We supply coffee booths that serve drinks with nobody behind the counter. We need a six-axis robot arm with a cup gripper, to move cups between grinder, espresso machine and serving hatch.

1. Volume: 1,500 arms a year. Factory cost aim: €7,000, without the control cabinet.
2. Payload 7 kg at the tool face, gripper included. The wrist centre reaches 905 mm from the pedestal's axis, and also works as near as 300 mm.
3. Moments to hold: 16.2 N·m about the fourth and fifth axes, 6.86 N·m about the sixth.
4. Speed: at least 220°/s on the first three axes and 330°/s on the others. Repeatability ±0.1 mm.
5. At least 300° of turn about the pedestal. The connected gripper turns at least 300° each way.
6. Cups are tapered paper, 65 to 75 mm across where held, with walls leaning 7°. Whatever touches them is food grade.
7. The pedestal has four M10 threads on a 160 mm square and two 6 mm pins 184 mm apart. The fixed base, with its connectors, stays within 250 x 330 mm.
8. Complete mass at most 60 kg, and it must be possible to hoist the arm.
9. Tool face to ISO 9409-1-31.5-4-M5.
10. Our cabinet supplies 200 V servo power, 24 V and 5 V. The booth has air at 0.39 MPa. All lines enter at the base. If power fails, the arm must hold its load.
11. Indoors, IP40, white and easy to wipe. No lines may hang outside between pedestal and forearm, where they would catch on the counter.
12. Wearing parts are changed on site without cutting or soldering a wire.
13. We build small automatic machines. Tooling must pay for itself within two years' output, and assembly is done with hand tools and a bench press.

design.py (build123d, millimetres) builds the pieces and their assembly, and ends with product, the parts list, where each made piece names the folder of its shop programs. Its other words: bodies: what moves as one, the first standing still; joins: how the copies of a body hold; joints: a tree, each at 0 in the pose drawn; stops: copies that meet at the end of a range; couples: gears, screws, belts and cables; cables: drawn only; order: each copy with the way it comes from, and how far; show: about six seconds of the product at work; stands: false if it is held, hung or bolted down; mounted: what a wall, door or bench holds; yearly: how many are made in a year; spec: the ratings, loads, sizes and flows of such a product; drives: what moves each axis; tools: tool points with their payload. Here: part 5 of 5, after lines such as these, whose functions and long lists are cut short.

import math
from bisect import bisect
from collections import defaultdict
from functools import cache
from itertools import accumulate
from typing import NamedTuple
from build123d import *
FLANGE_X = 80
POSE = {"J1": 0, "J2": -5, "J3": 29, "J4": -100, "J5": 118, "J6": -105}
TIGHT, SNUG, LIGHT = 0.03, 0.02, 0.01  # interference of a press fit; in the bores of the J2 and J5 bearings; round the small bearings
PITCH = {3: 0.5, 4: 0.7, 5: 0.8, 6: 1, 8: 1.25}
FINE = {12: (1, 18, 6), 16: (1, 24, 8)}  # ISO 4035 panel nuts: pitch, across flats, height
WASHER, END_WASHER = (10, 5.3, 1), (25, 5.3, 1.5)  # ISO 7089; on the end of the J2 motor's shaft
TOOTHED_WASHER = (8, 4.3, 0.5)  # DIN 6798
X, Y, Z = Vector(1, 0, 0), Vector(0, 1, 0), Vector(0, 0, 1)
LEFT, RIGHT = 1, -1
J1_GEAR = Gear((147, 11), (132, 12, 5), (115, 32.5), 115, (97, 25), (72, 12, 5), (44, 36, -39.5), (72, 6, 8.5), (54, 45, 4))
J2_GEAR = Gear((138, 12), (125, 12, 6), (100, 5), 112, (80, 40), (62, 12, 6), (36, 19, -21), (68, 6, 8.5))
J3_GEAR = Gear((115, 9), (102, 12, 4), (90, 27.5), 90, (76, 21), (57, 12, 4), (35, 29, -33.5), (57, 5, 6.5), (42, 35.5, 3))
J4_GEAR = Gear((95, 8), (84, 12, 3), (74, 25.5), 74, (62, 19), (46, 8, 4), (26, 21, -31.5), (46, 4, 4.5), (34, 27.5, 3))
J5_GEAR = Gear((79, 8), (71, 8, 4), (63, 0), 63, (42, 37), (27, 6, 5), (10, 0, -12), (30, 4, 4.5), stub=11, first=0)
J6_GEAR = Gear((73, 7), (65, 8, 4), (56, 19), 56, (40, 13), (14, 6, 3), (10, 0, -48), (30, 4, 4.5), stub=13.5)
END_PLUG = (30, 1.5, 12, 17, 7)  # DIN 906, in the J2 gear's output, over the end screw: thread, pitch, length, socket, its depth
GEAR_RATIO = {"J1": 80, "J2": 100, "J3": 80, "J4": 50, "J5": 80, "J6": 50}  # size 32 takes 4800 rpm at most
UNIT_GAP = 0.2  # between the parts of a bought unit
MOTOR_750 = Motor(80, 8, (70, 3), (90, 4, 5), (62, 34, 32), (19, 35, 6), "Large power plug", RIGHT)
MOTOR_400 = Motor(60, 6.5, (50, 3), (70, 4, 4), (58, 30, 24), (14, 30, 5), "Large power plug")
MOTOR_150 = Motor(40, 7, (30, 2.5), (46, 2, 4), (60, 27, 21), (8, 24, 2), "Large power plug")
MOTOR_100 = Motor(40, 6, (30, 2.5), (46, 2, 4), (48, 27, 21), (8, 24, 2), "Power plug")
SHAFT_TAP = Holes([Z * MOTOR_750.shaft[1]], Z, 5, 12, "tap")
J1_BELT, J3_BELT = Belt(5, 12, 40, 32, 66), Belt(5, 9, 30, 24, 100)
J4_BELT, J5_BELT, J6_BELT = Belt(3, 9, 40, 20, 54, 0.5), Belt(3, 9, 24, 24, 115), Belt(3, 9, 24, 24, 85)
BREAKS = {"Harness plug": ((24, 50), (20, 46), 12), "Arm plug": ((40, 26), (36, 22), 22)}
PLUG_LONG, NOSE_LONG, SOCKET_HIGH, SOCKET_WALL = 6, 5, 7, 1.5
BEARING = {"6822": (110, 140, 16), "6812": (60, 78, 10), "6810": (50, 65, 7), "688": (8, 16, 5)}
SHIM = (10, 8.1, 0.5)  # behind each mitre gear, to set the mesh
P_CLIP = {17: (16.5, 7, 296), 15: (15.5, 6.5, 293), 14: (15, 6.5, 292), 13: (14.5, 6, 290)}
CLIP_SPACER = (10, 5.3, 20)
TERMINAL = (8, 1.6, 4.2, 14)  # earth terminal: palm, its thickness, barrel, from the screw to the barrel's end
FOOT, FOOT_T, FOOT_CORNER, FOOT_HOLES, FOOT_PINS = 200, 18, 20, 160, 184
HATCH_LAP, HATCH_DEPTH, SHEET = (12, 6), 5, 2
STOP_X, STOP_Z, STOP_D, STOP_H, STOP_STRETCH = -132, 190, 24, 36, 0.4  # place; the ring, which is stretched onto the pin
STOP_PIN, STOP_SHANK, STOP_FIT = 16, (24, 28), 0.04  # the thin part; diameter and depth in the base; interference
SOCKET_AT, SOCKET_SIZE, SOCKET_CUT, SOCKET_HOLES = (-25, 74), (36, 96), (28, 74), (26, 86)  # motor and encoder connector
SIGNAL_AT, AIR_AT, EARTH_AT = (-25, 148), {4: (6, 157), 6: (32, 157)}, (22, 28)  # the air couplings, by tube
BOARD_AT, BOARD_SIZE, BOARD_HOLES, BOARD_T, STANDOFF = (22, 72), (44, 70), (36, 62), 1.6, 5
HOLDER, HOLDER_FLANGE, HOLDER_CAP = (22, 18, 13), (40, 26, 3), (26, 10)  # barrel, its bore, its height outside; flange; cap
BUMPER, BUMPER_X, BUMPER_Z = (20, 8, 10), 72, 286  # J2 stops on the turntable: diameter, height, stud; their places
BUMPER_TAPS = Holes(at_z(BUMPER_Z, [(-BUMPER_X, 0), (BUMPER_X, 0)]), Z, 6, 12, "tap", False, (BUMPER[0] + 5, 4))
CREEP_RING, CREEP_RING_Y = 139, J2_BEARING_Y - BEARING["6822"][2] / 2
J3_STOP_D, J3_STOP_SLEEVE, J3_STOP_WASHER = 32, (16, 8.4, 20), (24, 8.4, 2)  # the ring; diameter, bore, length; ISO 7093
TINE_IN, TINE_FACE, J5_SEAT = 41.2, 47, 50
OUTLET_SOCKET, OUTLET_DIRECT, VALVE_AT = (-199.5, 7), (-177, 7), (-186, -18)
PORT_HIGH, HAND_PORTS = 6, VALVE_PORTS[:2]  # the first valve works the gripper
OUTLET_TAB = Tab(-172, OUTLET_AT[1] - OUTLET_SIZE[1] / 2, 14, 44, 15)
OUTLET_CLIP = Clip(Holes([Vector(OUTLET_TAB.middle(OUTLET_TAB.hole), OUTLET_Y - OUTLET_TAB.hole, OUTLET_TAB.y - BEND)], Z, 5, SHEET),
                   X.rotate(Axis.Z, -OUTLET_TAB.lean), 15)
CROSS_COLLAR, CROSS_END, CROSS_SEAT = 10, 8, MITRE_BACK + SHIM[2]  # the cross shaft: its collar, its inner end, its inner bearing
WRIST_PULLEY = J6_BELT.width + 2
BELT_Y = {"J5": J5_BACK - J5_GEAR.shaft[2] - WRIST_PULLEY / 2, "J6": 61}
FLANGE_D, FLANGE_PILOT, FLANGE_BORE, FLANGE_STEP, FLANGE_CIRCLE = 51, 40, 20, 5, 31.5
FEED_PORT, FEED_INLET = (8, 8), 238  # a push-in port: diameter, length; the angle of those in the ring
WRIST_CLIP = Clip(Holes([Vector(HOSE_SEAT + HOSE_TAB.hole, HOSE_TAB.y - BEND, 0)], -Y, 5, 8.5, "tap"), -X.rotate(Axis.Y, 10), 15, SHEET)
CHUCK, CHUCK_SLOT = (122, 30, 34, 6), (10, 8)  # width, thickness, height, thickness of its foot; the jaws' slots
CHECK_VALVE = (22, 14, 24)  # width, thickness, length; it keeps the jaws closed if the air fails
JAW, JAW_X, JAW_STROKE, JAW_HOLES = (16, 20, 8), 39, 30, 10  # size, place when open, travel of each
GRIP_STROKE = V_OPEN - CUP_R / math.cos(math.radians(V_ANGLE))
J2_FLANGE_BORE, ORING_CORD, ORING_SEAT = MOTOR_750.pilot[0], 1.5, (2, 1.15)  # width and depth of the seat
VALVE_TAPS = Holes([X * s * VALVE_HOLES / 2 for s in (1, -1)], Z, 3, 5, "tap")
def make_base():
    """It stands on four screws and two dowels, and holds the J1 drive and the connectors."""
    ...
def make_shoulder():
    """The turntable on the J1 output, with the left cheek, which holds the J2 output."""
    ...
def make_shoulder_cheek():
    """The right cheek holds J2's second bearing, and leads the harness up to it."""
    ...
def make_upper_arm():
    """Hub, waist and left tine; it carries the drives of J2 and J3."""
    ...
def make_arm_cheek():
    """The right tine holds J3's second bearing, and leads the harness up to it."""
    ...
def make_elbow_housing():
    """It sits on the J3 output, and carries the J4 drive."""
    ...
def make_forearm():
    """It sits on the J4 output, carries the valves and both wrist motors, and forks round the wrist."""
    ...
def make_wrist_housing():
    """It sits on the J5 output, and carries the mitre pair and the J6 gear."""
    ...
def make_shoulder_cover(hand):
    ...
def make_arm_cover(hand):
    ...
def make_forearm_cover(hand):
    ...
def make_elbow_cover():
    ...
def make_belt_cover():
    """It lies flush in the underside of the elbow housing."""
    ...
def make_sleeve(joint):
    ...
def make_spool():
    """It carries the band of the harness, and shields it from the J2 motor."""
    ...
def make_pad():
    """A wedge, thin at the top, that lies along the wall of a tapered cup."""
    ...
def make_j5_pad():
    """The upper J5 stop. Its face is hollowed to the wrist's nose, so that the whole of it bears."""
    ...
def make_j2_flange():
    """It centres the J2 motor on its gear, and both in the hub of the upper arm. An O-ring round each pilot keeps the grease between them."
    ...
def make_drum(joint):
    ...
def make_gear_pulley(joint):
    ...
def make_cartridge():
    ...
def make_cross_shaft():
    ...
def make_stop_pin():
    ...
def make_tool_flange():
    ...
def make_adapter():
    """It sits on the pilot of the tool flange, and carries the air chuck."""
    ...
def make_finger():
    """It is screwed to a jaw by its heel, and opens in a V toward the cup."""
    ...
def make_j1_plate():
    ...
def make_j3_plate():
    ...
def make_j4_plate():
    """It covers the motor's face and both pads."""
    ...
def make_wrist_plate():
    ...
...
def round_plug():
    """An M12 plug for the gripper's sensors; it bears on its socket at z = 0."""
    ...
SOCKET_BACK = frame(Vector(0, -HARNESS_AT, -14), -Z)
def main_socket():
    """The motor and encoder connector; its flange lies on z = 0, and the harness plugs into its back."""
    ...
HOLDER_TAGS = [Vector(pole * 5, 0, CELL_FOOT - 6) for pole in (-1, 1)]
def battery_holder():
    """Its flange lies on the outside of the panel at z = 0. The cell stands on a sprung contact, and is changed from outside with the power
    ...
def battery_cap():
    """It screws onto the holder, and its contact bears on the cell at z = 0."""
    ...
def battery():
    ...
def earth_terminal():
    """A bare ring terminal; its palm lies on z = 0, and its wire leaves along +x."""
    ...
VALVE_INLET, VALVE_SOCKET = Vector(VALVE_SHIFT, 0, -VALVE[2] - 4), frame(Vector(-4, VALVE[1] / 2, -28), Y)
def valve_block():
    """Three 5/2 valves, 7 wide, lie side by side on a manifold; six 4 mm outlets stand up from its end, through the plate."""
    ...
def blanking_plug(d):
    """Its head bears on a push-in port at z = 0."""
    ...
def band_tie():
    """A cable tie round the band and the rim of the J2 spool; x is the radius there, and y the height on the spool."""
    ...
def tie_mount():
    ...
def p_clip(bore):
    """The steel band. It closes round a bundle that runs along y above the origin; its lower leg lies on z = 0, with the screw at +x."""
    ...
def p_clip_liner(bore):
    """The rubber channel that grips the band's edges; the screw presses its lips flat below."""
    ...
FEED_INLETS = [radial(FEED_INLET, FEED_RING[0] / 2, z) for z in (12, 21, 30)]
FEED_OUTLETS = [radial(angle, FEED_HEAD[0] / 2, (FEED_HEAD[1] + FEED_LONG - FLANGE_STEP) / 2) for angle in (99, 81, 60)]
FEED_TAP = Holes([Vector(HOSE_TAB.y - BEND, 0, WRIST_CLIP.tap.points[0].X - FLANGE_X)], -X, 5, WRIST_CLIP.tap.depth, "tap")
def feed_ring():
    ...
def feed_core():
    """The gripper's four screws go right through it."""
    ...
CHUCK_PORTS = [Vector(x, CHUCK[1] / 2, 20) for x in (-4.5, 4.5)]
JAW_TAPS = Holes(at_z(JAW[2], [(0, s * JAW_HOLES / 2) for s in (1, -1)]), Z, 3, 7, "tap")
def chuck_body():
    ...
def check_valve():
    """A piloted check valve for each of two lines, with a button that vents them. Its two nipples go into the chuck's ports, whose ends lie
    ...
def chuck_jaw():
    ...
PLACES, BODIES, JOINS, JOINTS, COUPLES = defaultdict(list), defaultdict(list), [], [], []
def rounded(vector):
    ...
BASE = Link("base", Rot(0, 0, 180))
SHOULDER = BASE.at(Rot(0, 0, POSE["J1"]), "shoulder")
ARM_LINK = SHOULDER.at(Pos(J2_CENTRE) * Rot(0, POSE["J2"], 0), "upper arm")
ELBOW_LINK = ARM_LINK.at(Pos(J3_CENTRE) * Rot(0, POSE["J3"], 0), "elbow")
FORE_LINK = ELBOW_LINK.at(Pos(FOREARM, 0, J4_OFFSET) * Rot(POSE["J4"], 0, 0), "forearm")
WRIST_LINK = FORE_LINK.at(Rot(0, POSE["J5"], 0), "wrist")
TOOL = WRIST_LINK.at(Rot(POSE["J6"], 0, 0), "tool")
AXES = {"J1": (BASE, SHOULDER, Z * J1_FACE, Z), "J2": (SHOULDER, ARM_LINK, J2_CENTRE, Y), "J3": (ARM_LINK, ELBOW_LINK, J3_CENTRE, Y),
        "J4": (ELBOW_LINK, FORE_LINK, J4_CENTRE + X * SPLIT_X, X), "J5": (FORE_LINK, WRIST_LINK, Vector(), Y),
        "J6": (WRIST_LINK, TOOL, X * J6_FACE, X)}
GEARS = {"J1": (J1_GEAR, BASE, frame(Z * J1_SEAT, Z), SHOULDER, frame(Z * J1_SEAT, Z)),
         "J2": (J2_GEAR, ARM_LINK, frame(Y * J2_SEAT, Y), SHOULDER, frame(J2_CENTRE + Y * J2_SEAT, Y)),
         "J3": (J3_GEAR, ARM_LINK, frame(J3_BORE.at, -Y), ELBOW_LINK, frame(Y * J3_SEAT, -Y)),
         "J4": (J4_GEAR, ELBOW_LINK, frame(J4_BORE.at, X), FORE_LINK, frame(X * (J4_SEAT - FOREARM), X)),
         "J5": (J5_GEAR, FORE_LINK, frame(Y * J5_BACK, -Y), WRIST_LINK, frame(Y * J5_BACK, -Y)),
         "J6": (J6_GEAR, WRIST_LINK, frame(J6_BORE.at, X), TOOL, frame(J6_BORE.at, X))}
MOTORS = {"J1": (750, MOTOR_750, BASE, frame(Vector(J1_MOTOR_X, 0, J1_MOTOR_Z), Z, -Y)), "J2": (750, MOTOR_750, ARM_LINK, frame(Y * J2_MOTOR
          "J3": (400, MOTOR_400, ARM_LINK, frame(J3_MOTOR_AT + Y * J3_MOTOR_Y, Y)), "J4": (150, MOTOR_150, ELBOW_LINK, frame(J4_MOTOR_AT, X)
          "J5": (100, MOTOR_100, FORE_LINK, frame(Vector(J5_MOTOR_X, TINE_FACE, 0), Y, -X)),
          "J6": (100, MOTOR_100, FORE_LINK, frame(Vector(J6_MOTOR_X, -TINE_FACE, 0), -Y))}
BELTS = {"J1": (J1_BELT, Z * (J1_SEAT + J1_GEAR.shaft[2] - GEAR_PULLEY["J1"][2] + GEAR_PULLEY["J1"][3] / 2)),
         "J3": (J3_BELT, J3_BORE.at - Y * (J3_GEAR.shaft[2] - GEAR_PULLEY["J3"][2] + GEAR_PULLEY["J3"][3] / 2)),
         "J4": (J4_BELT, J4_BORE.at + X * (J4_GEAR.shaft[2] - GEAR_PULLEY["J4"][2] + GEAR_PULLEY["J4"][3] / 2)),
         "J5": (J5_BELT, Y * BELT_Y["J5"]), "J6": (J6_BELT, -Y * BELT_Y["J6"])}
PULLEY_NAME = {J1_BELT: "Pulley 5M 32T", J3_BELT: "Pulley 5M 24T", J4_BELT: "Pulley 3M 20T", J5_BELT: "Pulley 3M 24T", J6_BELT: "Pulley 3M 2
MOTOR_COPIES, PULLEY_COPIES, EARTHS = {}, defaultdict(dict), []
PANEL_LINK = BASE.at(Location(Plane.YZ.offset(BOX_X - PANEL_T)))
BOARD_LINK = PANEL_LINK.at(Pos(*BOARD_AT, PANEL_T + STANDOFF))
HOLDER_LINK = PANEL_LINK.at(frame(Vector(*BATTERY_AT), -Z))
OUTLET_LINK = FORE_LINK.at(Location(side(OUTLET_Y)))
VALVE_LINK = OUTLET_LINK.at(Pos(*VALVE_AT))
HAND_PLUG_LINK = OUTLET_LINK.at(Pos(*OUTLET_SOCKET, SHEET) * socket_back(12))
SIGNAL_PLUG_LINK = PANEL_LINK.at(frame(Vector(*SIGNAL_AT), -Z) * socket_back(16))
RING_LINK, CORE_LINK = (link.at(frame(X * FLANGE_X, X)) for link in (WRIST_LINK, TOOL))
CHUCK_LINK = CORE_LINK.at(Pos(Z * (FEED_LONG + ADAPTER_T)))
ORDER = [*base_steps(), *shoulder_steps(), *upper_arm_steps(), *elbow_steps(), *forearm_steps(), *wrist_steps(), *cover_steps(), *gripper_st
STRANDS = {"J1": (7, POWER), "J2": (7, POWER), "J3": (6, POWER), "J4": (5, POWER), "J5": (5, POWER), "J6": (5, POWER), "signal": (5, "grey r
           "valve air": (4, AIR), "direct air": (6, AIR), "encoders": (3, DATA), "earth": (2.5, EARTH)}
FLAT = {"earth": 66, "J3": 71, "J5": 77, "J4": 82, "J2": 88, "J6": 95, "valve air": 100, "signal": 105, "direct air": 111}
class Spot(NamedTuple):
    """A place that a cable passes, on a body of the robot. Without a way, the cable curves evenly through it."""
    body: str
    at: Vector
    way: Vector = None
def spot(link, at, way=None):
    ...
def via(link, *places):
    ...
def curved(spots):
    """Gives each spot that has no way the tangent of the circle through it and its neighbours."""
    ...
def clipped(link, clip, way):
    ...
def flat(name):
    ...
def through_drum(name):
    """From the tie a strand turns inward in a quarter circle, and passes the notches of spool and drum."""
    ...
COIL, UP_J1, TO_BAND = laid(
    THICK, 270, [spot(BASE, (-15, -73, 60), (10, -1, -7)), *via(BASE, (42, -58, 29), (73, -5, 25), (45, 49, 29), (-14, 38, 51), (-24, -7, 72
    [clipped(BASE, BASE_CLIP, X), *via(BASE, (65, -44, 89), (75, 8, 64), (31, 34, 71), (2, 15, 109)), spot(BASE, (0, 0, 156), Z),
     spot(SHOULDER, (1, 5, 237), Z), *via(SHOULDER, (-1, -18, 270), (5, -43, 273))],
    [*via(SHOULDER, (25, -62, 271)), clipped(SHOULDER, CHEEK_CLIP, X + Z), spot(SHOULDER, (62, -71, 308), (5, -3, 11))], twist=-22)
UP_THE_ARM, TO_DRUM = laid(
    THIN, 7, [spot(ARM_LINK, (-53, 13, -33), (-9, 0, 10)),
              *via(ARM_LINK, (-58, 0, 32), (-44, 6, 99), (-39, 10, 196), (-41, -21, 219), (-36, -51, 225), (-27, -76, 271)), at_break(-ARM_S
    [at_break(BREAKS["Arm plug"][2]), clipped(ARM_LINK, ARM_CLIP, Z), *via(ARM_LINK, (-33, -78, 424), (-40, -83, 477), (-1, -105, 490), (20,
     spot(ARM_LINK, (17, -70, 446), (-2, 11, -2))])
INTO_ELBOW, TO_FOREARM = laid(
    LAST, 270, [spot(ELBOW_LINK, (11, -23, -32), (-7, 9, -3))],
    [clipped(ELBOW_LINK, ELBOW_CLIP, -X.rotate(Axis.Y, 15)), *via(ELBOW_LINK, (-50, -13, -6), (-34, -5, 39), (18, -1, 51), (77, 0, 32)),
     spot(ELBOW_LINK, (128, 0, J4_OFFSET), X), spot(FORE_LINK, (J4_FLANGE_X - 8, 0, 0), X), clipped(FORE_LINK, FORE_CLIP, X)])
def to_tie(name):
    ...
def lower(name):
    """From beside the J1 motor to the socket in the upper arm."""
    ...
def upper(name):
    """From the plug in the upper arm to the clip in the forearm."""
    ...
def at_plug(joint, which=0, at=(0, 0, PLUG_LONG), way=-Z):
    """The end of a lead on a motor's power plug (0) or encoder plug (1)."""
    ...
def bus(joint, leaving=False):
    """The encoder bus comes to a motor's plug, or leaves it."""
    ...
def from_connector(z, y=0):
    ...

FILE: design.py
def from_harness_plug(name):
    return spot(PANEL_LINK, (SOCKET_AT[0] - 7, FLAT[name], BREAKS["Harness plug"][2] - SOCKET_BACK.position.Z), Z)


def from_panel(place, d):
    return spot(PANEL_LINK, (*place, -bulkhead_end(d)), Z)


def at_board(name, way, shift=0):
    return spot(BOARD_LINK, Vector(*BOARD_PLUGS[name], 9) + X * shift, way)


def at_earth(k):
    """The end of a wire in the terminal on the panel (0), the base (1) or the shoulder (2)."""
    return spot(EARTHS[k], (TERMINAL[3], 0, TERMINAL[2] / 2), -X)


def cable(d, finish, *spots):
    return {"d": d, "finish": finish, "through": [[body, rounded(at), rounded(way)] for body, at, way in curved(spots)]}


def lead(name, *spots):
    return cable(*STRANDS[name], *spots)


BOARD_PLUGS = {"controller": (-10, -20), "battery": (10, 22), "encoders": (10, -20)}
HOSE_D = 16  # over its smooth sleeve, which is pressed shut along its length; the seam is left off
# The hose is clipped above the outlets and beside the wrist's nose, and hangs between them in a loop that J5 draws on. J6 doesn't move it.
HOSE_ENDS = [clipped(FORE_LINK, OUTLET_CLIP, -Y.rotate(Axis.Z, -OUTLET_TAB.lean)), clipped(WRIST_LINK, WRIST_CLIP, -Z.rotate(Axis.Y, 10))]
HOSE_LOOP = via(FORE_LINK, (-182, -177, -11), (-168, -194, 36), (-133, -160, 84), (-38, -57, 77), (13, -5, 66), (70, 25, 44), (109, 3, -33), (51, -27, -116))
HOSE_SPOTS = curved([HOSE_ENDS[0]._replace(at=HOSE_ENDS[0].at - HOSE_ENDS[0].way * 8), HOSE_ENDS[0], *HOSE_LOOP, HOSE_ENDS[1],
                     HOSE_ENDS[1]._replace(at=HOSE_ENDS[1].at + HOSE_ENDS[1].way * 12)])
HOSE_LINE = Edge.make_spline([here.at for here in HOSE_SPOTS], [here.way for here in HOSE_SPOTS])
HOSE_STEPS = 2 * round(HOSE_LINE.length / 40)
HOSE_FREE = HOSE_STEPS - 11, HOSE_STEPS - 3  # it bends between these steps; the rest goes with the forearm or the wrist
HOSE = [Spot((FORE_LINK if k < HOSE_FREE[1] else WRIST_LINK).body, HOSE_LINE @ (k / HOSE_STEPS), HOSE_LINE % (k / HOSE_STEPS))
        for k in range(HOSE_STEPS + 1)]
HOSE_CORES = [(4, "black plastic", -4), (4, "black plastic", 0), (3, "grey rubber", 4)]  # two tubes and the sensor lead; their places in its end
CHUCK_ENDS = [*(p + Y * (10 + CHECK_VALVE[2]) for p in CHUCK_PORTS), Vector(16, CHUCK[1] / 2, 14)]  # the tubes end at the check valve
CHUCK_BENDS = [(24, 0, 37), (24, 0, 37), (16, 0, 25)]  # from each port of the feed-through

# Rails, all from the controller's cabinet, which holds the six servo drivers, the brake outputs and the stop circuit that cuts them:
#   200 V three-phase from each driver, through the motor connector to its motor: J1, J2 4.4 A (13.4 A peak), 1 mm2;
#     J3 2.8 A (9.3 A), 0.75 mm2; J4 1.4 A (4.2 A), J5 and J6 0.9 A (2.9 A), 0.3 mm2. Each power cable has an earth core and a screen.
#     Six 0.3 mm2 cores of 1.2 lay up to 3.6, and screen and sleeve bring them to 5.
#   24 V 2.4 A for the six brakes, on two more cores of each power cable; the brakes close when it drops.
#   5 V 0.6 A and the RS-485 bus for the six encoders, through the battery board and from plug to plug; 3.6 V from the battery keeps their turn counts.
#   24 V 0.3 A for the three valves and the gripper's two sensors, from the signal socket to the hand socket, and over the slip rings at J6.
#   Earth, 1.5 mm2, from the motor connector to screws on the panel, the base and the shoulder. Upper arm, elbow and forearm have theirs through the
#     earth cores of their motors, which are screwed to bare seats.
#   Air at 0.39 MPa: a 4 mm tube to the valve block, and a direct 6 mm tube to the forearm.
# Every strand has 100 mm or more to spare in the base, so the panel comes off by a hand's width with all plugs in.
CABLES = [
    lead("J1", from_connector(50, -6), *via(BASE, (-86, -44, 41), (-30, -49, 25), (32, -39, 20), (40, 2, 35), (11, 18, 45)), at_plug("J1")),
    lead("J2", from_harness_plug("J2"), *flat("J2"), *to_tie("J2"), at_plug("J2", 0, (-7, 0, PLUG_LONG / 2), X)),
    lead("J3", from_harness_plug("J3"), *flat("J3"), *to_tie("J3"), *through_drum("J3"),
         *via(ARM_LINK, (11, 5, -56), (52, 14, -29), (53, 3, 21), (13, 5, 89), (-14, 5, 191), (-15, -2, 198)), at_plug("J3")),
    lead("J4", from_harness_plug("J4"), *lower("J4")), lead("J4", *TO_DRUM["J4"], *via(ELBOW_LINK, (-30, -11, 13), (-2, 13, 58)), at_plug("J4")),
    lead("J5", from_harness_plug("J5"), *lower("J5")), lead("J5", *upper("J5"), *via(FORE_LINK, (-159, -1, 40), (-153, -12, 43)), at_plug("J5")),
    lead("J6", from_harness_plug("J6"), *lower("J6")),
    lead("J6", *upper("J6"), *via(FORE_LINK, (-163, 14, 15), (-134, 24, 35), (-93, 33, 37)), at_plug("J6")),
    lead("encoders", from_connector(54, 8), *via(BASE, (-131, -5, 53)), at_board("controller", -Z)),
    *(cable(1.5, colour, spot(HOLDER_LINK, tag, -Z), *[spot(BOARD_LINK, (BOARD_PLUGS["battery"][0] / 2 + 3 * pole, 38, 27), -Y)], at_board("battery", -Z, pole))
      for colour, tag, pole in zip(("red rubber", "black rubber"), HOLDER_TAGS, (-1, 1))),
    lead("encoders", at_board("encoders", Z), *via(BASE, (-91, 47, 46), (-31, 63, 40), (30, 61, 51), (43, 20, 54), (8, -6, 49)), bus("J1")),
    lead("encoders", bus("J1", True), *via(BASE, (-13, -18, 41), (5, -40, 42)), *to_tie("encoders")[1:],
         *via(ARM_LINK, (-30, -107, -36), (-2, -106, -53), (8, -92, -52)), bus("J2")),
    lead("encoders", bus("J2", True), *via(ARM_LINK, (10, -73, -49)), spot(ARM_LINK, (11, -55, -48), Y), spot(ARM_LINK, (11, -26, -48), Y),
         *via(ARM_LINK, (29, -5, -43), (52, -5, 0), (21, -6, 66), (-26, -7, 198), (-32, -27, 221)), bus("J3")),
    lead("encoders", bus("J3", True), *via(ARM_LINK, (-32, -39, 225)), *UP_THE_ARM["encoders"][-3:]),
    lead("encoders", *TO_DRUM["encoders"], *via(ELBOW_LINK, (4, -35, 21), (24, -26, 23)), bus("J4")),
    lead("encoders", bus("J4", True), *via(ELBOW_LINK, (18, -11, 27), (8, 4, 8), (12, -3, -21)), *TO_FOREARM["encoders"],
         *via(FORE_LINK, (-165, -3, 20), (-137, -29, 38)), bus("J5")),
    lead("encoders", bus("J5", True), *via(FORE_LINK, (-122, -14, 38), (-108, 18, 37)), bus("J6")),
    lead("signal", spot(SIGNAL_PLUG_LINK, Z * PLUG_LONG, Z), *via(BASE, (-99, -49, 108)), *lower("signal")),
    lead("signal", *upper("signal"), *via(FORE_LINK, (-168, 1, 5), (-167, 19, 37), (-204, 12, 41), (-211, -8, 22)), spot(HAND_PLUG_LINK, Z * PLUG_LONG, -Z)),
    *(cable(2, colour, spot(HAND_PLUG_LINK, (2.5 * pole, -2, PLUG_LONG), Z), spot(VALVE_LINK.at(VALVE_SOCKET), (2 * pole, 0, PLUG_LONG), -Z))
      for colour, pole in (("red rubber", -1), ("black rubber", 1))),
    lead("valve air", from_panel(AIR_AT[4], 12), *via(BASE, (-131, -6, 151), (-117, -39, 116)), *lower("valve air")),
    lead("valve air", *upper("valve air"), *via(FORE_LINK, (-176, 16, 22), (-175, 42, 22), (-182, 44, -13)), spot(VALVE_LINK, VALVE_INLET, Z)),
    lead("direct air", from_panel(AIR_AT[6], 12), *via(BASE, (-127, 19, 150), (-113, -37, 119)), *lower("direct air")),
    lead("direct air", *upper("direct air"), *via(FORE_LINK, (-183, -11, 6)), spot(OUTLET_LINK, (*OUTLET_DIRECT, SHEET + bulkhead_end(12)), Z)),
    lead("earth", from_connector(42, 4), *via(BASE, (-137, -19, 29), (-142, -13, 21)), at_earth(0)),
    lead("earth", from_connector(48, 8), *via(BASE, (-130, 3, 67), (-100, 45, 101), (-31, 65, 92), (31, 72, 91), (37, 49, 98)), at_earth(1)),
    lead("earth", from_harness_plug("earth"), *flat("earth"), *COIL["earth"], *UP_J1["earth"], *via(SHOULDER, (1, -64, 274), (-19, -61, 281)), at_earth(2)),
    cable(HOSE_D, "white plastic", *HOSE[:HOSE_FREE[0] + 1], *HOSE[HOSE_FREE[1]:]),
    cable(6, "white plastic", spot(OUTLET_LINK, (*OUTLET_SOCKET, SHEET + 22), Z), HOSE[1]._replace(way=Vector(FORE_LINK.way(Vector(2, -1, -3).normalized())))),
    *(cable(4, "black plastic", spot(VALVE_LINK, (*port, PORT_HIGH), Z), HOSE[0]._replace(at=HOSE[0].at + Vector(FORE_LINK.way(Z * port[1] * 0.6))))
      for port in HAND_PORTS),
    *(cable(d, finish, HOSE[-1]._replace(at=HOSE[-1].at + Vector(WRIST_LINK.way(X * shift))),
            spot(RING_LINK.at(port), (-2, 12, 22), (0.15, -1, -0.15)), spot(RING_LINK.at(port), Z * FEED_PORT[1], -Z))
      for (d, finish, shift), port in zip(HOSE_CORES, FEED_INLETS)),
    *(cable(d, finish, spot(CORE_LINK.at(port), Z * FEED_PORT[1], Z), spot(CORE_LINK.at(port), bend, X), spot(CHUCK_LINK, end, -Y))
      for (d, finish, _), port, bend, end in zip(HOSE_CORES, FEED_OUTLETS, CHUCK_BENDS, CHUCK_ENDS))]


# ================================================================ parts list
def made(material, finish, *names):
    return {name: {"folder": name.lower().replace(" ", "_"), "material": material, "finish": finish} for name in names}


def bought(name, finish, material, grams, *taps, **more):
    """A bought piece; taps are its tapped holes."""
    threads = [{"male": False, "d": h.d, "pitch": PITCH[h.d], "from": rounded(p), "to": rounded(p - h.way * h.depth)} for h in taps for p in h.points]
    return {"bought": name, "finish": finish, "material": material, "grams": grams, **({"threads": threads} if threads else {}), **more}


def thread(male, d, start, end, pitch=None):
    """A thread along z."""
    return [{"male": male, "d": d, "pitch": pitch or PITCH[d], "from": [0, 0, start], "to": [0, 0, end]}]


def panel_thread(d):
    return thread(True, d, 0, bulkhead_end(d), FINE[d][0])


CHUCK_NAME = f"pneumatic gripper cylinder, two parallel jaws, 16 mm bore, {2 * JAW_STROKE} mm stroke, with two sensors"
FEED_NAME = "rotary feed-through for robot tools, ISO 9409-1-31.5, two 4 mm air passages and four slip rings of 24 V 1 A"
ARM_BREAK = "modular in-line connector, 18 power poles of 250 V 5 A, 23 signal poles and two air contacts, crimped and keyed"
PIECES = {**made("aluminium A356", "white paint", "Base", "Shoulder", "Shoulder cheek", "Upper arm", "Arm cheek", "Elbow housing", "Forearm",
                 "Wrist housing"),
          **made("ABS", "white plastic", *(f"{link} cover {hand}" for link in ("Shoulder", "Arm", "Forearm") for hand in ("left", "right")),
                 "Elbow cover", "J4 belt cover"),
          **made("acetal (POM)", "black plastic", "J1 sleeve", "J4 sleeve"), **made("PA6", "black plastic", "J2 spool"),
          **made("rubber EPDM", "grey rubber", "Finger pad"),
          **made("steel C45", "blackened steel", "J2 motor flange", "J2 drum", "J3 drum"), **made("steel C45", "steel", "Cross shaft"),
          **made("stainless steel 303", "stainless steel", "Tool flange"),
          **made("aluminium 7075-T6", "aluminium", "J1 gear pulley", "J3 gear pulley", "J4 gear pulley", "Cartridge"),
          **made("aluminium 6061-T6", "aluminium", "Gripper adapter", "Finger", "J4 motor plate"),
          **made("mild steel S235", "zinc steel", "J1 motor plate", "J3 motor plate", "Wrist motor plate"),
          **made("mild steel S235", "white paint", "Connector panel"),
          **made("steel DC01", "white paint", "Bottom plate", "Lid", "Throat plate", "Outlet plate", "Hose bracket"),
          **made("FR4", "green", "Battery board"),
          **made("steel C45", "blackened steel", "Stop pin"), **made("rubber PU", "white rubber", "J5 stop pad")}
# joint: size of the gear in the high-torque series, its rated N m, and grams of its housing, output and input
for joint, (size, rated, *grams) in {"J1": (32, 153, 3260, 820, 280), "J2": (32, 178, 2290, 710, 200), "J3": (25, 82, 1490, 420, 140),
                                     "J4": (20, 33, 975, 280, 85), "J5": (17, 29, 520, 150, 12), "J6": (14, 7, 450, 110, 20)}.items():
    gear = GEARS[joint][0]
    kind = "sealed, hollow shaft" if gear.hub else "open to its motor" if joint == "J2" else "sealed, input shaft"
    name = f"strain wave reducer, high-torque size {size}, {GEAR_RATIO[joint]} to 1, {rated} N m, with crossed roller bearing, {kind}"
    PIECES |= {f"{joint} gear housing": bought(name, "blackened steel", "steel", grams[0]),
               f"{joint} gear output": bought(name, "steel", "steel", grams[1], output_taps(gear)),
               f"{joint} gear input": bought(name, "steel", "steel", grams[2], *([hub_taps(gear)] if gear.hub else []))}
PIECES["J2 gear output"]["threads"] += thread(False, END_PLUG[0], J2_GEAR.output[1], J2_GEAR.well + UNIT_GAP, END_PLUG[1])
# watts: N m of the motor and of its brake, and grams of stator, brake, encoder and rotor
for watts, (rated, held, *grams) in {750: (2.39, 3.8, 1500, 650, 150, 600), 400: (1.27, 1.6, 780, 350, 90, 280),
                                     150: (0.48, 0.55, 340, 150, 50, 110), 100: (0.32, 0.38, 270, 150, 50, 80)}.items():
    name = f"AC servo motor {watts} W 200 V, {rated} N m, with shaft seal, 24 V holding brake of {held} N m and absolute encoder"
    PIECES |= {f"{watts} W {part}": bought(name, finish, material, each, *[SHAFT_TAP] * ((watts, part) == (750, "rotor")))
               for (part, finish, material), each in zip((("stator", "black paint", "steel"), ("brake", "dark grey paint", "steel"),
                                                          ("encoder", "black plastic", "PBT-GF30"), ("rotor", "steel", "steel")), grams)}
for joint, (belt, _) in BELTS.items():
    PIECES[f"{joint} belt"] = bought(f"timing belt HTD {belt.pitch}M, {belt.width} wide, endless, {belt.teeth} teeth", "black rubber", "rubber CR",
                                     round(belt.teeth * belt.pitch ** 2 * belt.width / 1400))
for belt, motor, grams, plain in ((J1_BELT, MOTOR_750, 66, 0), (J3_BELT, MOTOR_400, 32, 0), (J4_BELT, MOTOR_150, 7, 0), (J5_BELT, MOTOR_100, 12, 0),
                                  (J5_BELT, MOTOR_100, 9, 1)):
    name = f"timing pulley HTD {belt.pitch}M, {belt.driver} teeth, bore {motor.shaft[0]} with keyway, {'no' if plain else 'two'} flanges"
    PIECES[PULLEY_NAME[belt] + " plain" * plain] = bought(name, "aluminium", "aluminium", grams, pulley_tap(belt, motor))
for size, grams in {"6822": 500, "6812": 105, "6810": 52, "688": 4}.items():
    name = "thin section ball bearing {}-2RS, {} x {} x {}".format(size, *BEARING[size])
    PIECES |= {f"Bearing {size} {ring_}": bought(name, "steel", "steel", grams * share) for ring_, share in (("outer", 0.6), ("inner", 0.4))}
for name in PLACES:
    standard = {"Screw": "ISO4762", "Button screw": "ISO7380", "Set screw": "ISO4026", "Dowel": "ISO2338",
                "Washer": "ISO7089"}.get(name.rpartition(" ")[0])
    if standard:
        PIECES[name] = {"bought": f"{standard} {name.split()[-1]}", **({"finish": "blackened steel"} if standard == "ISO4762" else {})}
for (d, length), grams in {(4, 8): 0.7, (5, 8): 1.1, (5, 12): 1.6, (6, 16): 3, (8, 20): 6.7}.items():
    name = f"diamond locating pin {d} x {length}, hardened steel, shank {d + TIGHT:g}, relieved head f7"
    PIECES[f"Diamond pin {d}x{length}"] = bought(name, "steel", "steel", grams)
for bore in P_CLIP:
    name = f"rubber-lined P-clip {bore} mm, zinc steel band 12 wide, M5"
    PIECES |= {f"P-clip {bore}": bought(name, "zinc steel", "steel", 6.5),
               f"P-clip liner {bore}": bought(name, "white rubber" if bore == WRIST_CLIP.bore else "black rubber", "rubber EPDM", 1.7, flexible=True)}
PIECES |= {f"Panel nut M{d}": {"bought": f"ISO4035 M{d}x{pitch}"} for d, (pitch, *_) in FINE.items()}
PIECES |= {"Motor O-ring": {"bought": f"ORING {J2_FLANGE_BORE}x{ORING_CORD}"}, "Gear O-ring": {"bought": f"ORING {J2_GEAR.body[0]}x{ORING_CORD}"},
           "Bearing O-ring": {"bought": f"ORING {CREEP_RING}x{ORING_CORD}"},
           "End washer": bought("large or penny washer M5, 25 x 1.5, zinc steel", "zinc steel", "steel", 5.5),
           "End cap": bought("taper screw plug DIN906 M30x1.5, steel, hexagon socket 17", "blackened steel", "mild steel S235", 47.5,
                             threads=thread(True, END_PLUG[0], 0, -END_PLUG[2], END_PLUG[1])),
           "Key 2x2x10": bought("parallel key DIN6885 A 2 x 2 x 10, steel C45", "steel", "steel", 0.3),
           "Shim": bought("shim ring 8 x 10 x 0.5, steel", "steel", "steel", 0.1),
           "Mitre gear": bought("mitre gear module 1, 20 teeth, bore 8 with keyway, hardened", "blackened steel", "steel", 16, MITRE_TAP),
           "Bearing spacer": bought("spacer tube 15.9 x 14 x 15.5", "steel", "steel", 5.4),
           "Pulley spacer": bought("spacer tube 10 x 8.1 x 8.5", "steel", "steel", 1.8),
           "Stop buffer": bought("urethane damper ring 24 x 16 x 36, 90 Shore A", "black rubber", "rubber PU", 11),
           "J2 bumper": bought("urethane bumper 20 x 8, 90 Shore A, on a steel plate with an M6 stud", "white plastic", "steel", 9,
                               threads=thread(True, BUMPER_TAPS.d, 0, -BUMPER[2])),
           "J3 stop buffer": bought("urethane damper ring 32 x 16 x 20, 90 Shore A", "white rubber", "rubber PU", 15),
           "J3 stop sleeve": bought("spacer tube 16 x 8.4 x 20", "zinc steel", "steel", 23),
           "J3 stop washer": bought("large or penny washer ISO7093 M8, 24 x 2, zinc steel", "zinc steel", "steel", 6.2),
           "Board spacer": bought("round spacer M3 x 5, bore 3.2, outside 6, nylon", "white plastic", "PA6", 0.2),
           "Tie mount": bought("cable tie mount, screwed, M4", "white plastic", "PA6", 1),
           "Clip spacer": bought("aluminium round spacer M5 x 20, plain, outside 10", "aluminium", "aluminium", 3),
           "Lock nut M5": {"bought": "ISO7040 M5"},
           "Cable tie": bought("heat-stabilised nylon cable tie, 4.8 wide and 200 long", "black plastic", "PA6", 1.3),
           "Earth terminal": bought("bare ring terminal 2.5 mm2, M4", "tin", "copper", 1.2),
           "Toothed washer": bought("toothed lock washer M4, DIN 6798 A", "zinc steel", "steel", 0.1),
           "Blanking plug": bought("blanking plug for a 4 mm push-in port", "light grey plastic", "PBT-GF30", 0.2),
           "Blanking plug 6": bought("blanking plug for a 6 mm push-in port", "light grey plastic", "PBT-GF30", 0.4),
           "Large power plug": bought("motor and brake plug, oblong, 6 poles, 250 V 15 A, keyed", "black plastic", "PBT-GF30", 3),
           "Power plug": bought("motor and brake plug, oblong, 6 poles, 250 V 3 A, keyed", "black plastic", "PBT-GF30", 1.5),
           "Encoder plug": bought("encoder plug, round, 6 poles, keyed", "grey plastic", "PBT-GF30", 1.5),
           "Signal plug": bought("signal plug, round, 17 poles, keyed", "grey plastic", "PBT-GF30", 1.2),
           "Valve plug": bought("valve plug, round, 7 poles, keyed", "grey plastic", "PBT-GF30", 1),
           "Harness plug": bought("rectangular cable plug, 31 poles, 250 V 16 A, keyed", "black plastic", "PBT-GF30", 25),
           "Arm socket": bought(f"{ARM_BREAK}: socket with screw ears", "black plastic", "PBT-GF30", 40),
           "Arm plug": bought(f"{ARM_BREAK}: plug", "grey plastic", "PBT-GF30", 35),
           "Motor connector": bought("rectangular panel connector, 30 power and 24 signal poles, 250 V 16 A, plugged on both sides", "aluminium",
                                     "aluminium", 160),
           "Signal socket": bought("circular panel socket M16, 19 poles, plugged on both sides", "nickel", "brass", 24, threads=panel_thread(16)),
           "Feed-through ring": bought(FEED_NAME, "aluminium", "aluminium", 190, FEED_TAP), "Feed-through core": bought(FEED_NAME, "steel", "steel", 260),
           "Hand socket": bought("circular panel socket M12, 17 poles, plugged on both sides", "nickel", "brass", 14, threads=panel_thread(12)),
           "Hand plug": bought("circular cable plug M12, 17 poles", "light grey plastic", "PA6", 6),
           "Air coupling": bought("push-in bulkhead coupling, 4 mm tube, M12", "nickel", "brass", 16, threads=panel_thread(12)),
           "Air coupling 6": bought("push-in bulkhead coupling, 6 mm tube, M12", "nickel", "brass", 14, threads=panel_thread(12)),
           "Battery": bought("lithium cell ER17335, 3.6 V 2.1 Ah, primary, with fuse", "black plastic", "steel", 18),
           "Battery holder": bought("panel battery holder for one 17 x 33.5 cell, with flange and two solder tags", "black plastic", "PA6", 9,
                                    threads=thread(True, HOLDER[0], HOLDER[2], HOLDER_FLANGE[2] + 1, 1)),
           "Battery cap": bought("screw cap M22 x 1 with contact, for the panel holder", "black plastic", "PA6", 3,
                                 threads=thread(False, HOLDER[0], 2 - HOLDER_CAP[1], 0, 1)),
           "Valve block": bought("manifold with three 5/2 double solenoid valves, 7 mm wide, and exhaust silencer, 24 V 0.35 W", "light grey plastic",
                                 "PBT-GF30", 110, VALVE_TAPS),
           "Check valve": bought("double piloted check valve for 4 mm tube, with vent button and two plug-in nipples", "aluminium", "aluminium", 20),
           "Air chuck": bought(CHUCK_NAME, "aluminium", "aluminium", 340), "Chuck jaw": bought(CHUCK_NAME, "steel", "steel", 28, JAW_TAPS)}

# joint: rated and peak N m (the lesser of the gear's rating and motor x ratio x 0.75; a motor peaks at three times its rating), degrees a second
# The seals of the hollow J4 gear take 0.36 N m at its input, which leaves (0.48 x 40 / 20 - 0.36) x 50 x 0.75 = 22.5.
# The wrist's rated 16.2 N m then take 82 % of that motor's rating, and full speed 6300 of its 6700 rpm.
RATINGS = {"J1": (153, 395, 285), "J2": (178, 433, 252), "J3": (82, 178, 303), "J4": (22, 73, 378), "J5": (19, 56, 378), "J6": (7, 23, 606)}
DRIVES = [{"joint": joint, "by": MOTOR_COPIES[joint][::3], "rated": rated, "peak": peak, "speed": speed, "brake": True,
           **({"with": "J5"} if joint == "J6" else {})}
          for joint, (rated, peak, speed) in RATINGS.items()]
JAWS = {"first jaw": "Chuck jaw-1", "second jaw": "Chuck jaw-2"}
# One 16 mm piston moves both jaws: at 0.39 MPa, and at the limit of 0.49.
DRIVES += [{"joint": jaw, "by": ["Air chuck-1", copy], "rated": 33, "peak": 42, "speed": 100} for jaw, copy in JAWS.items()]


def stand(seconds, grip, *angles):
    return {"move": {**{joint: angle - POSE[joint] for joint, angle in zip(POSE, angles)}, **dict.fromkeys(JAWS, grip)}, "seconds": seconds}


# The forearm works rolled over, so that the wrist stays bent the way that keeps the hose clear.
SHOW = [stand(1.2, 0, -35, 22, 60, -180, 82, -180), stand(0.6, 0, -35, 40, 42, -180, 82, -180), stand(0.4, GRIP_STROKE, -35, 40, 42, -180, 82, -180),
        stand(0.7, GRIP_STROKE, -35, 16, 58, -180, 74, -180), stand(1.2, GRIP_STROKE, 60, 34, 42, -180, 76, -180),
        stand(0.9, GRIP_STROKE, 60, 34, 42, -180, 76, -290),
        stand(1.4, 0, *POSE.values())]

if __name__ == "__main__":
    assembly = Compound(children=[
        PLACES["Base"][0] * make_base(),  # Base-1
        PLACES["Shoulder"][0] * make_shoulder(),  # Shoulder-1
        PLACES["Shoulder cheek"][0] * make_shoulder_cheek(),  # Shoulder cheek-1
        PLACES["Upper arm"][0] * make_upper_arm(),  # Upper arm-1
        PLACES["Arm cheek"][0] * make_arm_cheek(),  # Arm cheek-1
        PLACES["Elbow housing"][0] * make_elbow_housing(),  # Elbow housing-1
        PLACES["Forearm"][0] * make_forearm(),  # Forearm-1
        PLACES["Wrist housing"][0] * make_wrist_housing(),  # Wrist housing-1
        PLACES["Shoulder cover left"][0] * make_shoulder_cover(LEFT),  # Shoulder cover left-1
        PLACES["Shoulder cover right"][0] * make_shoulder_cover(RIGHT),  # Shoulder cover right-1
        PLACES["Arm cover left"][0] * make_arm_cover(LEFT),  # Arm cover left-1
        PLACES["Arm cover right"][0] * make_arm_cover(RIGHT),  # Arm cover right-1
        PLACES["Forearm cover left"][0] * make_forearm_cover(LEFT),  # Forearm cover left-1
        PLACES["Forearm cover right"][0] * make_forearm_cover(RIGHT),  # Forearm cover right-1
        PLACES["Elbow cover"][0] * make_elbow_cover(),  # Elbow cover-1
        PLACES["J4 belt cover"][0] * make_belt_cover(),  # J4 belt cover-1
        PLACES["J1 sleeve"][0] * make_sleeve("J1"),  # J1 sleeve-1
        PLACES["J4 sleeve"][0] * make_sleeve("J4"),  # J4 sleeve-1
        PLACES["J2 spool"][0] * make_spool(),  # J2 spool-1
        *[place * make_pad() for place in PLACES["Finger pad"]],  # Finger pad
        *[place * make_j5_pad() for place in PLACES["J5 stop pad"]],  # J5 stop pad
        PLACES["J2 motor flange"][0] * make_j2_flange(),  # J2 motor flange-1

        PLACES["J2 drum"][0] * make_drum("J2"),  # J2 drum-1
        PLACES["J3 drum"][0] * make_drum("J3"),  # J3 drum-1
        PLACES["Cross shaft"][0] * make_cross_shaft(),  # Cross shaft-1
        PLACES["Stop pin"][0] * make_stop_pin(),  # Stop pin-1
        PLACES["Tool flange"][0] * make_tool_flange(),  # Tool flange-1
        PLACES["J1 gear pulley"][0] * make_gear_pulley("J1"),  # J1 gear pulley-1
        PLACES["J3 gear pulley"][0] * make_gear_pulley("J3"),  # J3 gear pulley-1
        PLACES["J4 gear pulley"][0] * make_gear_pulley("J4"),  # J4 gear pulley-1
        PLACES["Cartridge"][0] * make_cartridge(),  # Cartridge-1
        PLACES["Gripper adapter"][0] * make_adapter(),  # Gripper adapter-1
        *[place * make_finger() for place in PLACES["Finger"]],  # Finger
        PLACES["J1 motor plate"][0] * make_j1_plate(),  # J1 motor plate-1
        PLACES["J3 motor plate"][0] * make_j3_plate(),  # J3 motor plate-1
        PLACES["J4 motor plate"][0] * make_j4_plate(),  # J4 motor plate-1
        *[place * make_wrist_plate() for place in PLACES["Wrist motor plate"]],  # Wrist motor plate
        PLACES["Connector panel"][0] * make_panel(),  # Connector panel-1
        PLACES["Bottom plate"][0] * make_bottom_plate(),  # Bottom plate-1
        PLACES["Lid"][0] * make_lid(),  # Lid-1
        PLACES["Throat plate"][0] * make_throat_plate(),  # Throat plate-1
        PLACES["Outlet plate"][0] * make_outlet_plate(),  # Outlet plate-1
        PLACES["Hose bracket"][0] * make_hose_bracket(),  # Hose bracket-1
        PLACES["Battery board"][0] * make_board(),  # Battery board-1
        PLACES["Motor connector"][0] * main_socket(),  # Motor connector-1
        PLACES["Signal socket"][0] * signal_socket(16, 13, 12),  # Signal socket-1
        PLACES["Air coupling"][0] * bulkhead(12, 4, 8, True),  # Air coupling-1
        *[place * bulkhead(12, 6, 8, True) for place in PLACES["Air coupling 6"]],  # Air coupling 6
        *[place * earth_terminal() for place in PLACES["Earth terminal"]],  # Earth terminal
        *[place * spacer(*TOOTHED_WASHER) for place in PLACES["Toothed washer"]],  # Toothed washer
        *[place * spacer(6, 3.2, STANDOFF) for place in PLACES["Board spacer"]],  # Board spacer
        PLACES["Battery holder"][0] * battery_holder(),  # Battery holder-1
        PLACES["Battery"][0] * battery(),  # Battery-1
        PLACES["Battery cap"][0] * battery_cap(),  # Battery cap-1
        PLACES["J1 gear housing"][0] * gear_housing(J1_GEAR),  # J1 gear housing-1
        PLACES["J1 gear output"][0] * gear_output(J1_GEAR),  # J1 gear output-1
        PLACES["J1 gear input"][0] * gear_input(J1_GEAR),  # J1 gear input-1
        *[place * motor_stator(MOTOR_750) for place in PLACES["750 W stator"]],  # 750 W stator
        *[place * motor_brake(MOTOR_750) for place in PLACES["750 W brake"]],  # 750 W brake
        *[place * motor_encoder(MOTOR_750) for place in PLACES["750 W encoder"]],  # 750 W encoder
        *[place * motor_rotor(MOTOR_750) for place in PLACES["750 W rotor"]],  # 750 W rotor
        *[place * plug("Large power plug") for place in PLACES["Large power plug"]],  # Large power plug
        *[place * plug("Power plug") for place in PLACES["Power plug"]],  # Power plug
        *[place * plug("Encoder plug") for place in PLACES["Encoder plug"]],  # Encoder plug
        *[place * plug("Signal plug") for place in PLACES["Signal plug"]],  # Signal plug
        PLACES["Valve plug"][0] * plug("Valve plug"),  # Valve plug-1
        PLACES["Harness plug"][0] * break_plug("Harness plug"),  # Harness plug-1
        PLACES["Arm plug"][0] * break_plug("Arm plug"),  # Arm plug-1
        PLACES["Arm socket"][0] * arm_socket(),  # Arm socket-1
        PLACES["Pulley 5M 32T"][0] * motor_pulley(J1_BELT, MOTOR_750),  # Pulley 5M 32T-1
        PLACES["J1 belt"][0] * toothed_belt(J1_BELT),  # J1 belt-1
        *[place * p_clip(17) for place in PLACES["P-clip 17"]],  # P-clip 17
        *[place * p_clip_liner(17) for place in PLACES["P-clip liner 17"]],  # P-clip liner 17
        *[place * p_clip(15) for place in PLACES["P-clip 15"]],  # P-clip 15
        *[place * p_clip_liner(15) for place in PLACES["P-clip liner 15"]],  # P-clip liner 15
        PLACES["P-clip 14"][0] * p_clip(14),  # P-clip 14-1
        PLACES["P-clip liner 14"][0] * p_clip_liner(14),  # P-clip liner 14-1
        *[place * p_clip(13) for place in PLACES["P-clip 13"]],  # P-clip 13
        *[place * p_clip_liner(13) for place in PLACES["P-clip liner 13"]],  # P-clip liner 13
        PLACES["Stop buffer"][0] * spacer(STOP_D, STOP_PIN - STOP_STRETCH, STOP_H),  # Stop buffer-1
        *[place * bumper() for place in PLACES["J2 bumper"]],  # J2 bumper
        PLACES["J3 stop buffer"][0] * spacer(J3_STOP_D, J3_STOP_SLEEVE[0] - STOP_STRETCH, J3_STOP_SLEEVE[2]),  # J3 stop buffer-1
        PLACES["J3 stop sleeve"][0] * spacer(*J3_STOP_SLEEVE),  # J3 stop sleeve-1
        PLACES["J3 stop washer"][0] * spacer(*J3_STOP_WASHER),  # J3 stop washer-1
        PLACES["Motor O-ring"][0] * o_ring(J2_FLANGE_BORE),  # Motor O-ring-1
        PLACES["Gear O-ring"][0] * o_ring(J2_GEAR.body[0]),  # Gear O-ring-1
        PLACES["Bearing O-ring"][0] * o_ring(CREEP_RING),  # Bearing O-ring-1
        PLACES["End washer"][0] * spacer(*END_WASHER),  # End washer-1
        PLACES["End cap"][0] * end_cap(),  # End cap-1
        PLACES["J2 gear housing"][0] * gear_housing(J2_GEAR),  # J2 gear housing-1
        PLACES["J2 gear output"][0] * gear_output(J2_GEAR),  # J2 gear output-1
        PLACES["J2 gear input"][0] * gear_input(J2_GEAR),  # J2 gear input-1
        PLACES["J3 gear housing"][0] * gear_housing(J3_GEAR),  # J3 gear housing-1
        PLACES["J3 gear output"][0] * gear_output(J3_GEAR),  # J3 gear output-1
        PLACES["J3 gear input"][0] * gear_input(J3_GEAR),  # J3 gear input-1
        PLACES["400 W stator"][0] * motor_stator(MOTOR_400),  # 400 W stator-1
        PLACES["400 W brake"][0] * motor_brake(MOTOR_400),  # 400 W brake-1
        PLACES["400 W encoder"][0] * motor_encoder(MOTOR_400),  # 400 W encoder-1
        PLACES["400 W rotor"][0] * motor_rotor(MOTOR_400),  # 400 W rotor-1
        PLACES["Pulley 5M 24T"][0] * motor_pulley(J3_BELT, MOTOR_400),  # Pulley 5M 24T-1
        PLACES["J3 belt"][0] * toothed_belt(J3_BELT),  # J3 belt-1
        PLACES["Bearing 6822 outer"][0] * bearing_ring("6822", True),  # Bearing 6822 outer-1
        PLACES["Bearing 6822 inner"][0] * bearing_ring("6822", False),  # Bearing 6822 inner-1
        PLACES["Cable tie"][0] * band_tie(),  # Cable tie-1
        PLACES["150 W stator"][0] * motor_stator(MOTOR_150),  # 150 W stator-1
        PLACES["150 W brake"][0] * motor_brake(MOTOR_150),  # 150 W brake-1
        PLACES["150 W encoder"][0] * motor_encoder(MOTOR_150),  # 150 W encoder-1
        PLACES["150 W rotor"][0] * motor_rotor(MOTOR_150),  # 150 W rotor-1
        *[place * motor_stator(MOTOR_100) for place in PLACES["100 W stator"]],  # 100 W stator
        *[place * motor_brake(MOTOR_100) for place in PLACES["100 W brake"]],  # 100 W brake
        *[place * motor_encoder(MOTOR_100) for place in PLACES["100 W encoder"]],  # 100 W encoder
        *[place * motor_rotor(MOTOR_100) for place in PLACES["100 W rotor"]],  # 100 W rotor
        PLACES["Pulley 3M 20T"][0] * motor_pulley(J4_BELT, MOTOR_150),  # Pulley 3M 20T-1
        *[place * motor_pulley(J5_BELT, MOTOR_100) for place in PLACES["Pulley 3M 24T"]],  # Pulley 3M 24T
        *[place * motor_pulley(J5_BELT, MOTOR_100, False) for place in PLACES["Pulley 3M 24T plain"]],  # Pulley 3M 24T plain
        PLACES["J4 gear housing"][0] * gear_housing(J4_GEAR),  # J4 gear housing-1
        PLACES["J4 gear output"][0] * gear_output(J4_GEAR),  # J4 gear output-1
        PLACES["J4 gear input"][0] * gear_input(J4_GEAR),  # J4 gear input-1
        PLACES["J4 belt"][0] * toothed_belt(J4_BELT),  # J4 belt-1
        PLACES["Bearing 6812 outer"][0] * bearing_ring("6812", True),  # Bearing 6812 outer-1
        PLACES["Bearing 6812 inner"][0] * bearing_ring("6812", False),  # Bearing 6812 inner-1
        *[place * spacer(*CLIP_SPACER) for place in PLACES["Clip spacer"]],  # Clip spacer
        PLACES["Valve block"][0] * valve_block(),  # Valve block-1
        PLACES["Hand socket"][0] * signal_socket(12, 9, 5),  # Hand socket-1
        *[place * bearing_ring("688", True) for place in PLACES["Bearing 688 outer"]],  # Bearing 688 outer
        *[place * bearing_ring("688", False) for place in PLACES["Bearing 688 inner"]],  # Bearing 688 inner
        PLACES["Bearing spacer"][0] * spacer(15.9, 14, TINE_FACE - CROSS_SEAT - 2 * BEARING["688"][2]),  # Bearing spacer-1
        PLACES["Bearing 6810 outer"][0] * bearing_ring("6810", True),  # Bearing 6810 outer-1
        PLACES["Bearing 6810 inner"][0] * bearing_ring("6810", False),  # Bearing 6810 inner-1
        *[place * mitre_gear() for place in PLACES["Mitre gear"]],  # Mitre gear
        *[place * spacer(*SHIM) for place in PLACES["Shim"]],  # Shim
        *[place * parallel_key() for place in PLACES["Key 2x2x10"]],  # Key 2x2x10
        PLACES["Pulley spacer"][0] * spacer(CROSS_COLLAR, 8.1, BELT_Y["J6"] - WRIST_PULLEY / 2 - TINE_FACE),  # Pulley spacer-1
        PLACES["J5 gear housing"][0] * gear_housing(J5_GEAR),  # J5 gear housing-1
        PLACES["J5 gear output"][0] * gear_output(J5_GEAR),  # J5 gear output-1
        PLACES["J5 gear input"][0] * gear_input(J5_GEAR),  # J5 gear input-1
        PLACES["J6 gear housing"][0] * gear_housing(J6_GEAR),  # J6 gear housing-1
        PLACES["J6 gear output"][0] * gear_output(J6_GEAR),  # J6 gear output-1
        PLACES["J6 gear input"][0] * gear_input(J6_GEAR),  # J6 gear input-1
        PLACES["J5 belt"][0] * toothed_belt(J5_BELT),  # J5 belt-1
        PLACES["J6 belt"][0] * toothed_belt(J6_BELT),  # J6 belt-1
        PLACES["Tie mount"][0] * tie_mount(),  # Tie mount-1
        PLACES["Feed-through ring"][0] * feed_ring(),  # Feed-through ring-1
        PLACES["Feed-through core"][0] * feed_core(),  # Feed-through core-1
        PLACES["Air chuck"][0] * chuck_body(),  # Air chuck-1
        *[place * chuck_jaw() for place in PLACES["Chuck jaw"]],  # Chuck jaw
        PLACES["Check valve"][0] * check_valve(),  # Check valve-1
        PLACES["Hand plug"][0] * round_plug(),  # Hand plug-1
        *[place * blanking_plug(4) for place in PLACES["Blanking plug"]],  # Blanking plug
        PLACES["Blanking plug 6"][0] * blanking_plug(6),  # Blanking plug 6-1
        *[place * screw(3, 6, True) for place in PLACES["Button screw M3x6"]],  # Button screw M3x6
        *[place * screw(4, 10, True) for place in PLACES["Button screw M4x10"]],  # Button screw M4x10
        *[place * screw(4, 12, True) for place in PLACES["Button screw M4x12"]],  # Button screw M4x12
        *[place * diamond_pin(4, 8) for place in PLACES["Diamond pin 4x8"]],  # Diamond pin 4x8
        *[place * diamond_pin(5, 8) for place in PLACES["Diamond pin 5x8"]],  # Diamond pin 5x8
        *[place * diamond_pin(5, 12) for place in PLACES["Diamond pin 5x12"]],  # Diamond pin 5x12
        *[place * diamond_pin(6, 16) for place in PLACES["Diamond pin 6x16"]],  # Diamond pin 6x16
        PLACES["Diamond pin 8x20"][0] * diamond_pin(8, 20),  # Diamond pin 8x20-1
        PLACES["Dowel 5x12"][0] * dowel(5, 12),  # Dowel 5x12-1
        PLACES["Dowel 8x20"][0] * dowel(8, 20),  # Dowel 8x20-1
        PLACES["Lock nut M5"][0] * lock_nut(),  # Lock nut M5-1
        *[place * panel_nut(12) for place in PLACES["Panel nut M12"]],  # Panel nut M12
        PLACES["Panel nut M16"][0] * panel_nut(16),  # Panel nut M16-1
        *[place * screw(3, 6) for place in PLACES["Screw M3x6"]],  # Screw M3x6
        *[place * screw(3, 8) for place in PLACES["Screw M3x8"]],  # Screw M3x8
        *[place * screw(3, 10) for place in PLACES["Screw M3x10"]],  # Screw M3x10
        *[place * screw(3, 16) for place in PLACES["Screw M3x16"]],  # Screw M3x16
        *[place * screw(3, 20) for place in PLACES["Screw M3x20"]],  # Screw M3x20
        *[place * screw(4, 6) for place in PLACES["Screw M4x6"]],  # Screw M4x6
        *[place * screw(4, 8) for place in PLACES["Screw M4x8"]],  # Screw M4x8
        *[place * screw(4, 10) for place in PLACES["Screw M4x10"]],  # Screw M4x10
        *[place * screw(4, 12) for place in PLACES["Screw M4x12"]],  # Screw M4x12
        *[place * screw(4, 14) for place in PLACES["Screw M4x14"]],  # Screw M4x14
        *[place * screw(4, 16) for place in PLACES["Screw M4x16"]],  # Screw M4x16
        *[place * screw(4, 20) for place in PLACES["Screw M4x20"]],  # Screw M4x20
        *[place * screw(5, 10) for place in PLACES["Screw M5x10"]],  # Screw M5x10
        *[place * screw(5, 12) for place in PLACES["Screw M5x12"]],  # Screw M5x12
        *[place * screw(5, 14) for place in PLACES["Screw M5x14"]],  # Screw M5x14
        *[place * screw(5, 16) for place in PLACES["Screw M5x16"]],  # Screw M5x16
        *[place * screw(5, 20) for place in PLACES["Screw M5x20"]],  # Screw M5x20
        *[place * screw(5, 30) for place in PLACES["Screw M5x30"]],  # Screw M5x30
        *[place * screw(5, 60) for place in PLACES["Screw M5x60"]],  # Screw M5x60
        *[place * screw(6, 20) for place in PLACES["Screw M6x20"]],  # Screw M6x20
        *[place * screw(6, 30) for place in PLACES["Screw M6x30"]],  # Screw M6x30
        PLACES["Screw M8x35"][0] * screw(8, 35),  # Screw M8x35-1
        PLACES["Set screw M3x3"][0] * set_screw(3, 3),  # Set screw M3x3-1
        *[place * set_screw(3, 4) for place in PLACES["Set screw M3x4"]],  # Set screw M3x4
        *[place * set_screw(3, 5) for place in PLACES["Set screw M3x5"]],  # Set screw M3x5
        *[place * set_screw(4, 5) for place in PLACES["Set screw M4x5"]],  # Set screw M4x5
        *[place * set_screw(4, 8) for place in PLACES["Set screw M4x8"]],  # Set screw M4x8
        *[place * set_screw(6, 6) for place in PLACES["Set screw M6x6"]],  # Set screw M6x6
        PLACES["Set screw M8x8"][0] * set_screw(8, 8),  # Set screw M8x8-1
        *[place * spacer(*WASHER) for place in PLACES["Washer M5"]],  # Washer M5
    ])

product = {
    "name": "Six-axis barista arm",
    "yearly": 1500,
    "pieces": PIECES,
    "bodies": dict(BODIES),
    "joins": JOINS,
    "joints": JOINTS,
    "stops": [{"joint": jaw, "at": end, "between": [copy, "Air chuck-1"]} for jaw, copy in JAWS.items() for end in (0, JAW_STROKE)],
    "couples": COUPLES,
    "drives": DRIVES,
    "tools": [{"on": "Tool flange-1", "at": TOOL.point(X * FLANGE_X), "payload_kg": 7}],
    "cables": CABLES,
    "order": ORDER,
    "show": SHOW,
    "stands": False,
    "mounted": ["Base-1"],
    "spec": {"grams": 51000 + 1200,  # the arm, and the gripper with its feed-through
             "volts": 200, "ip": 40,
             "loads": [{"joint": joint, "newton_metres": moment} for joint, moment in (("J4", 16.2), ("J5", 16.2), ("J6", 6.86))],
             "mates": [["Tool flange-1", f"PCD {FLANGE_CIRCLE}"], ["Base-1", f"holes {FOOT_HOLES}"]]},
}
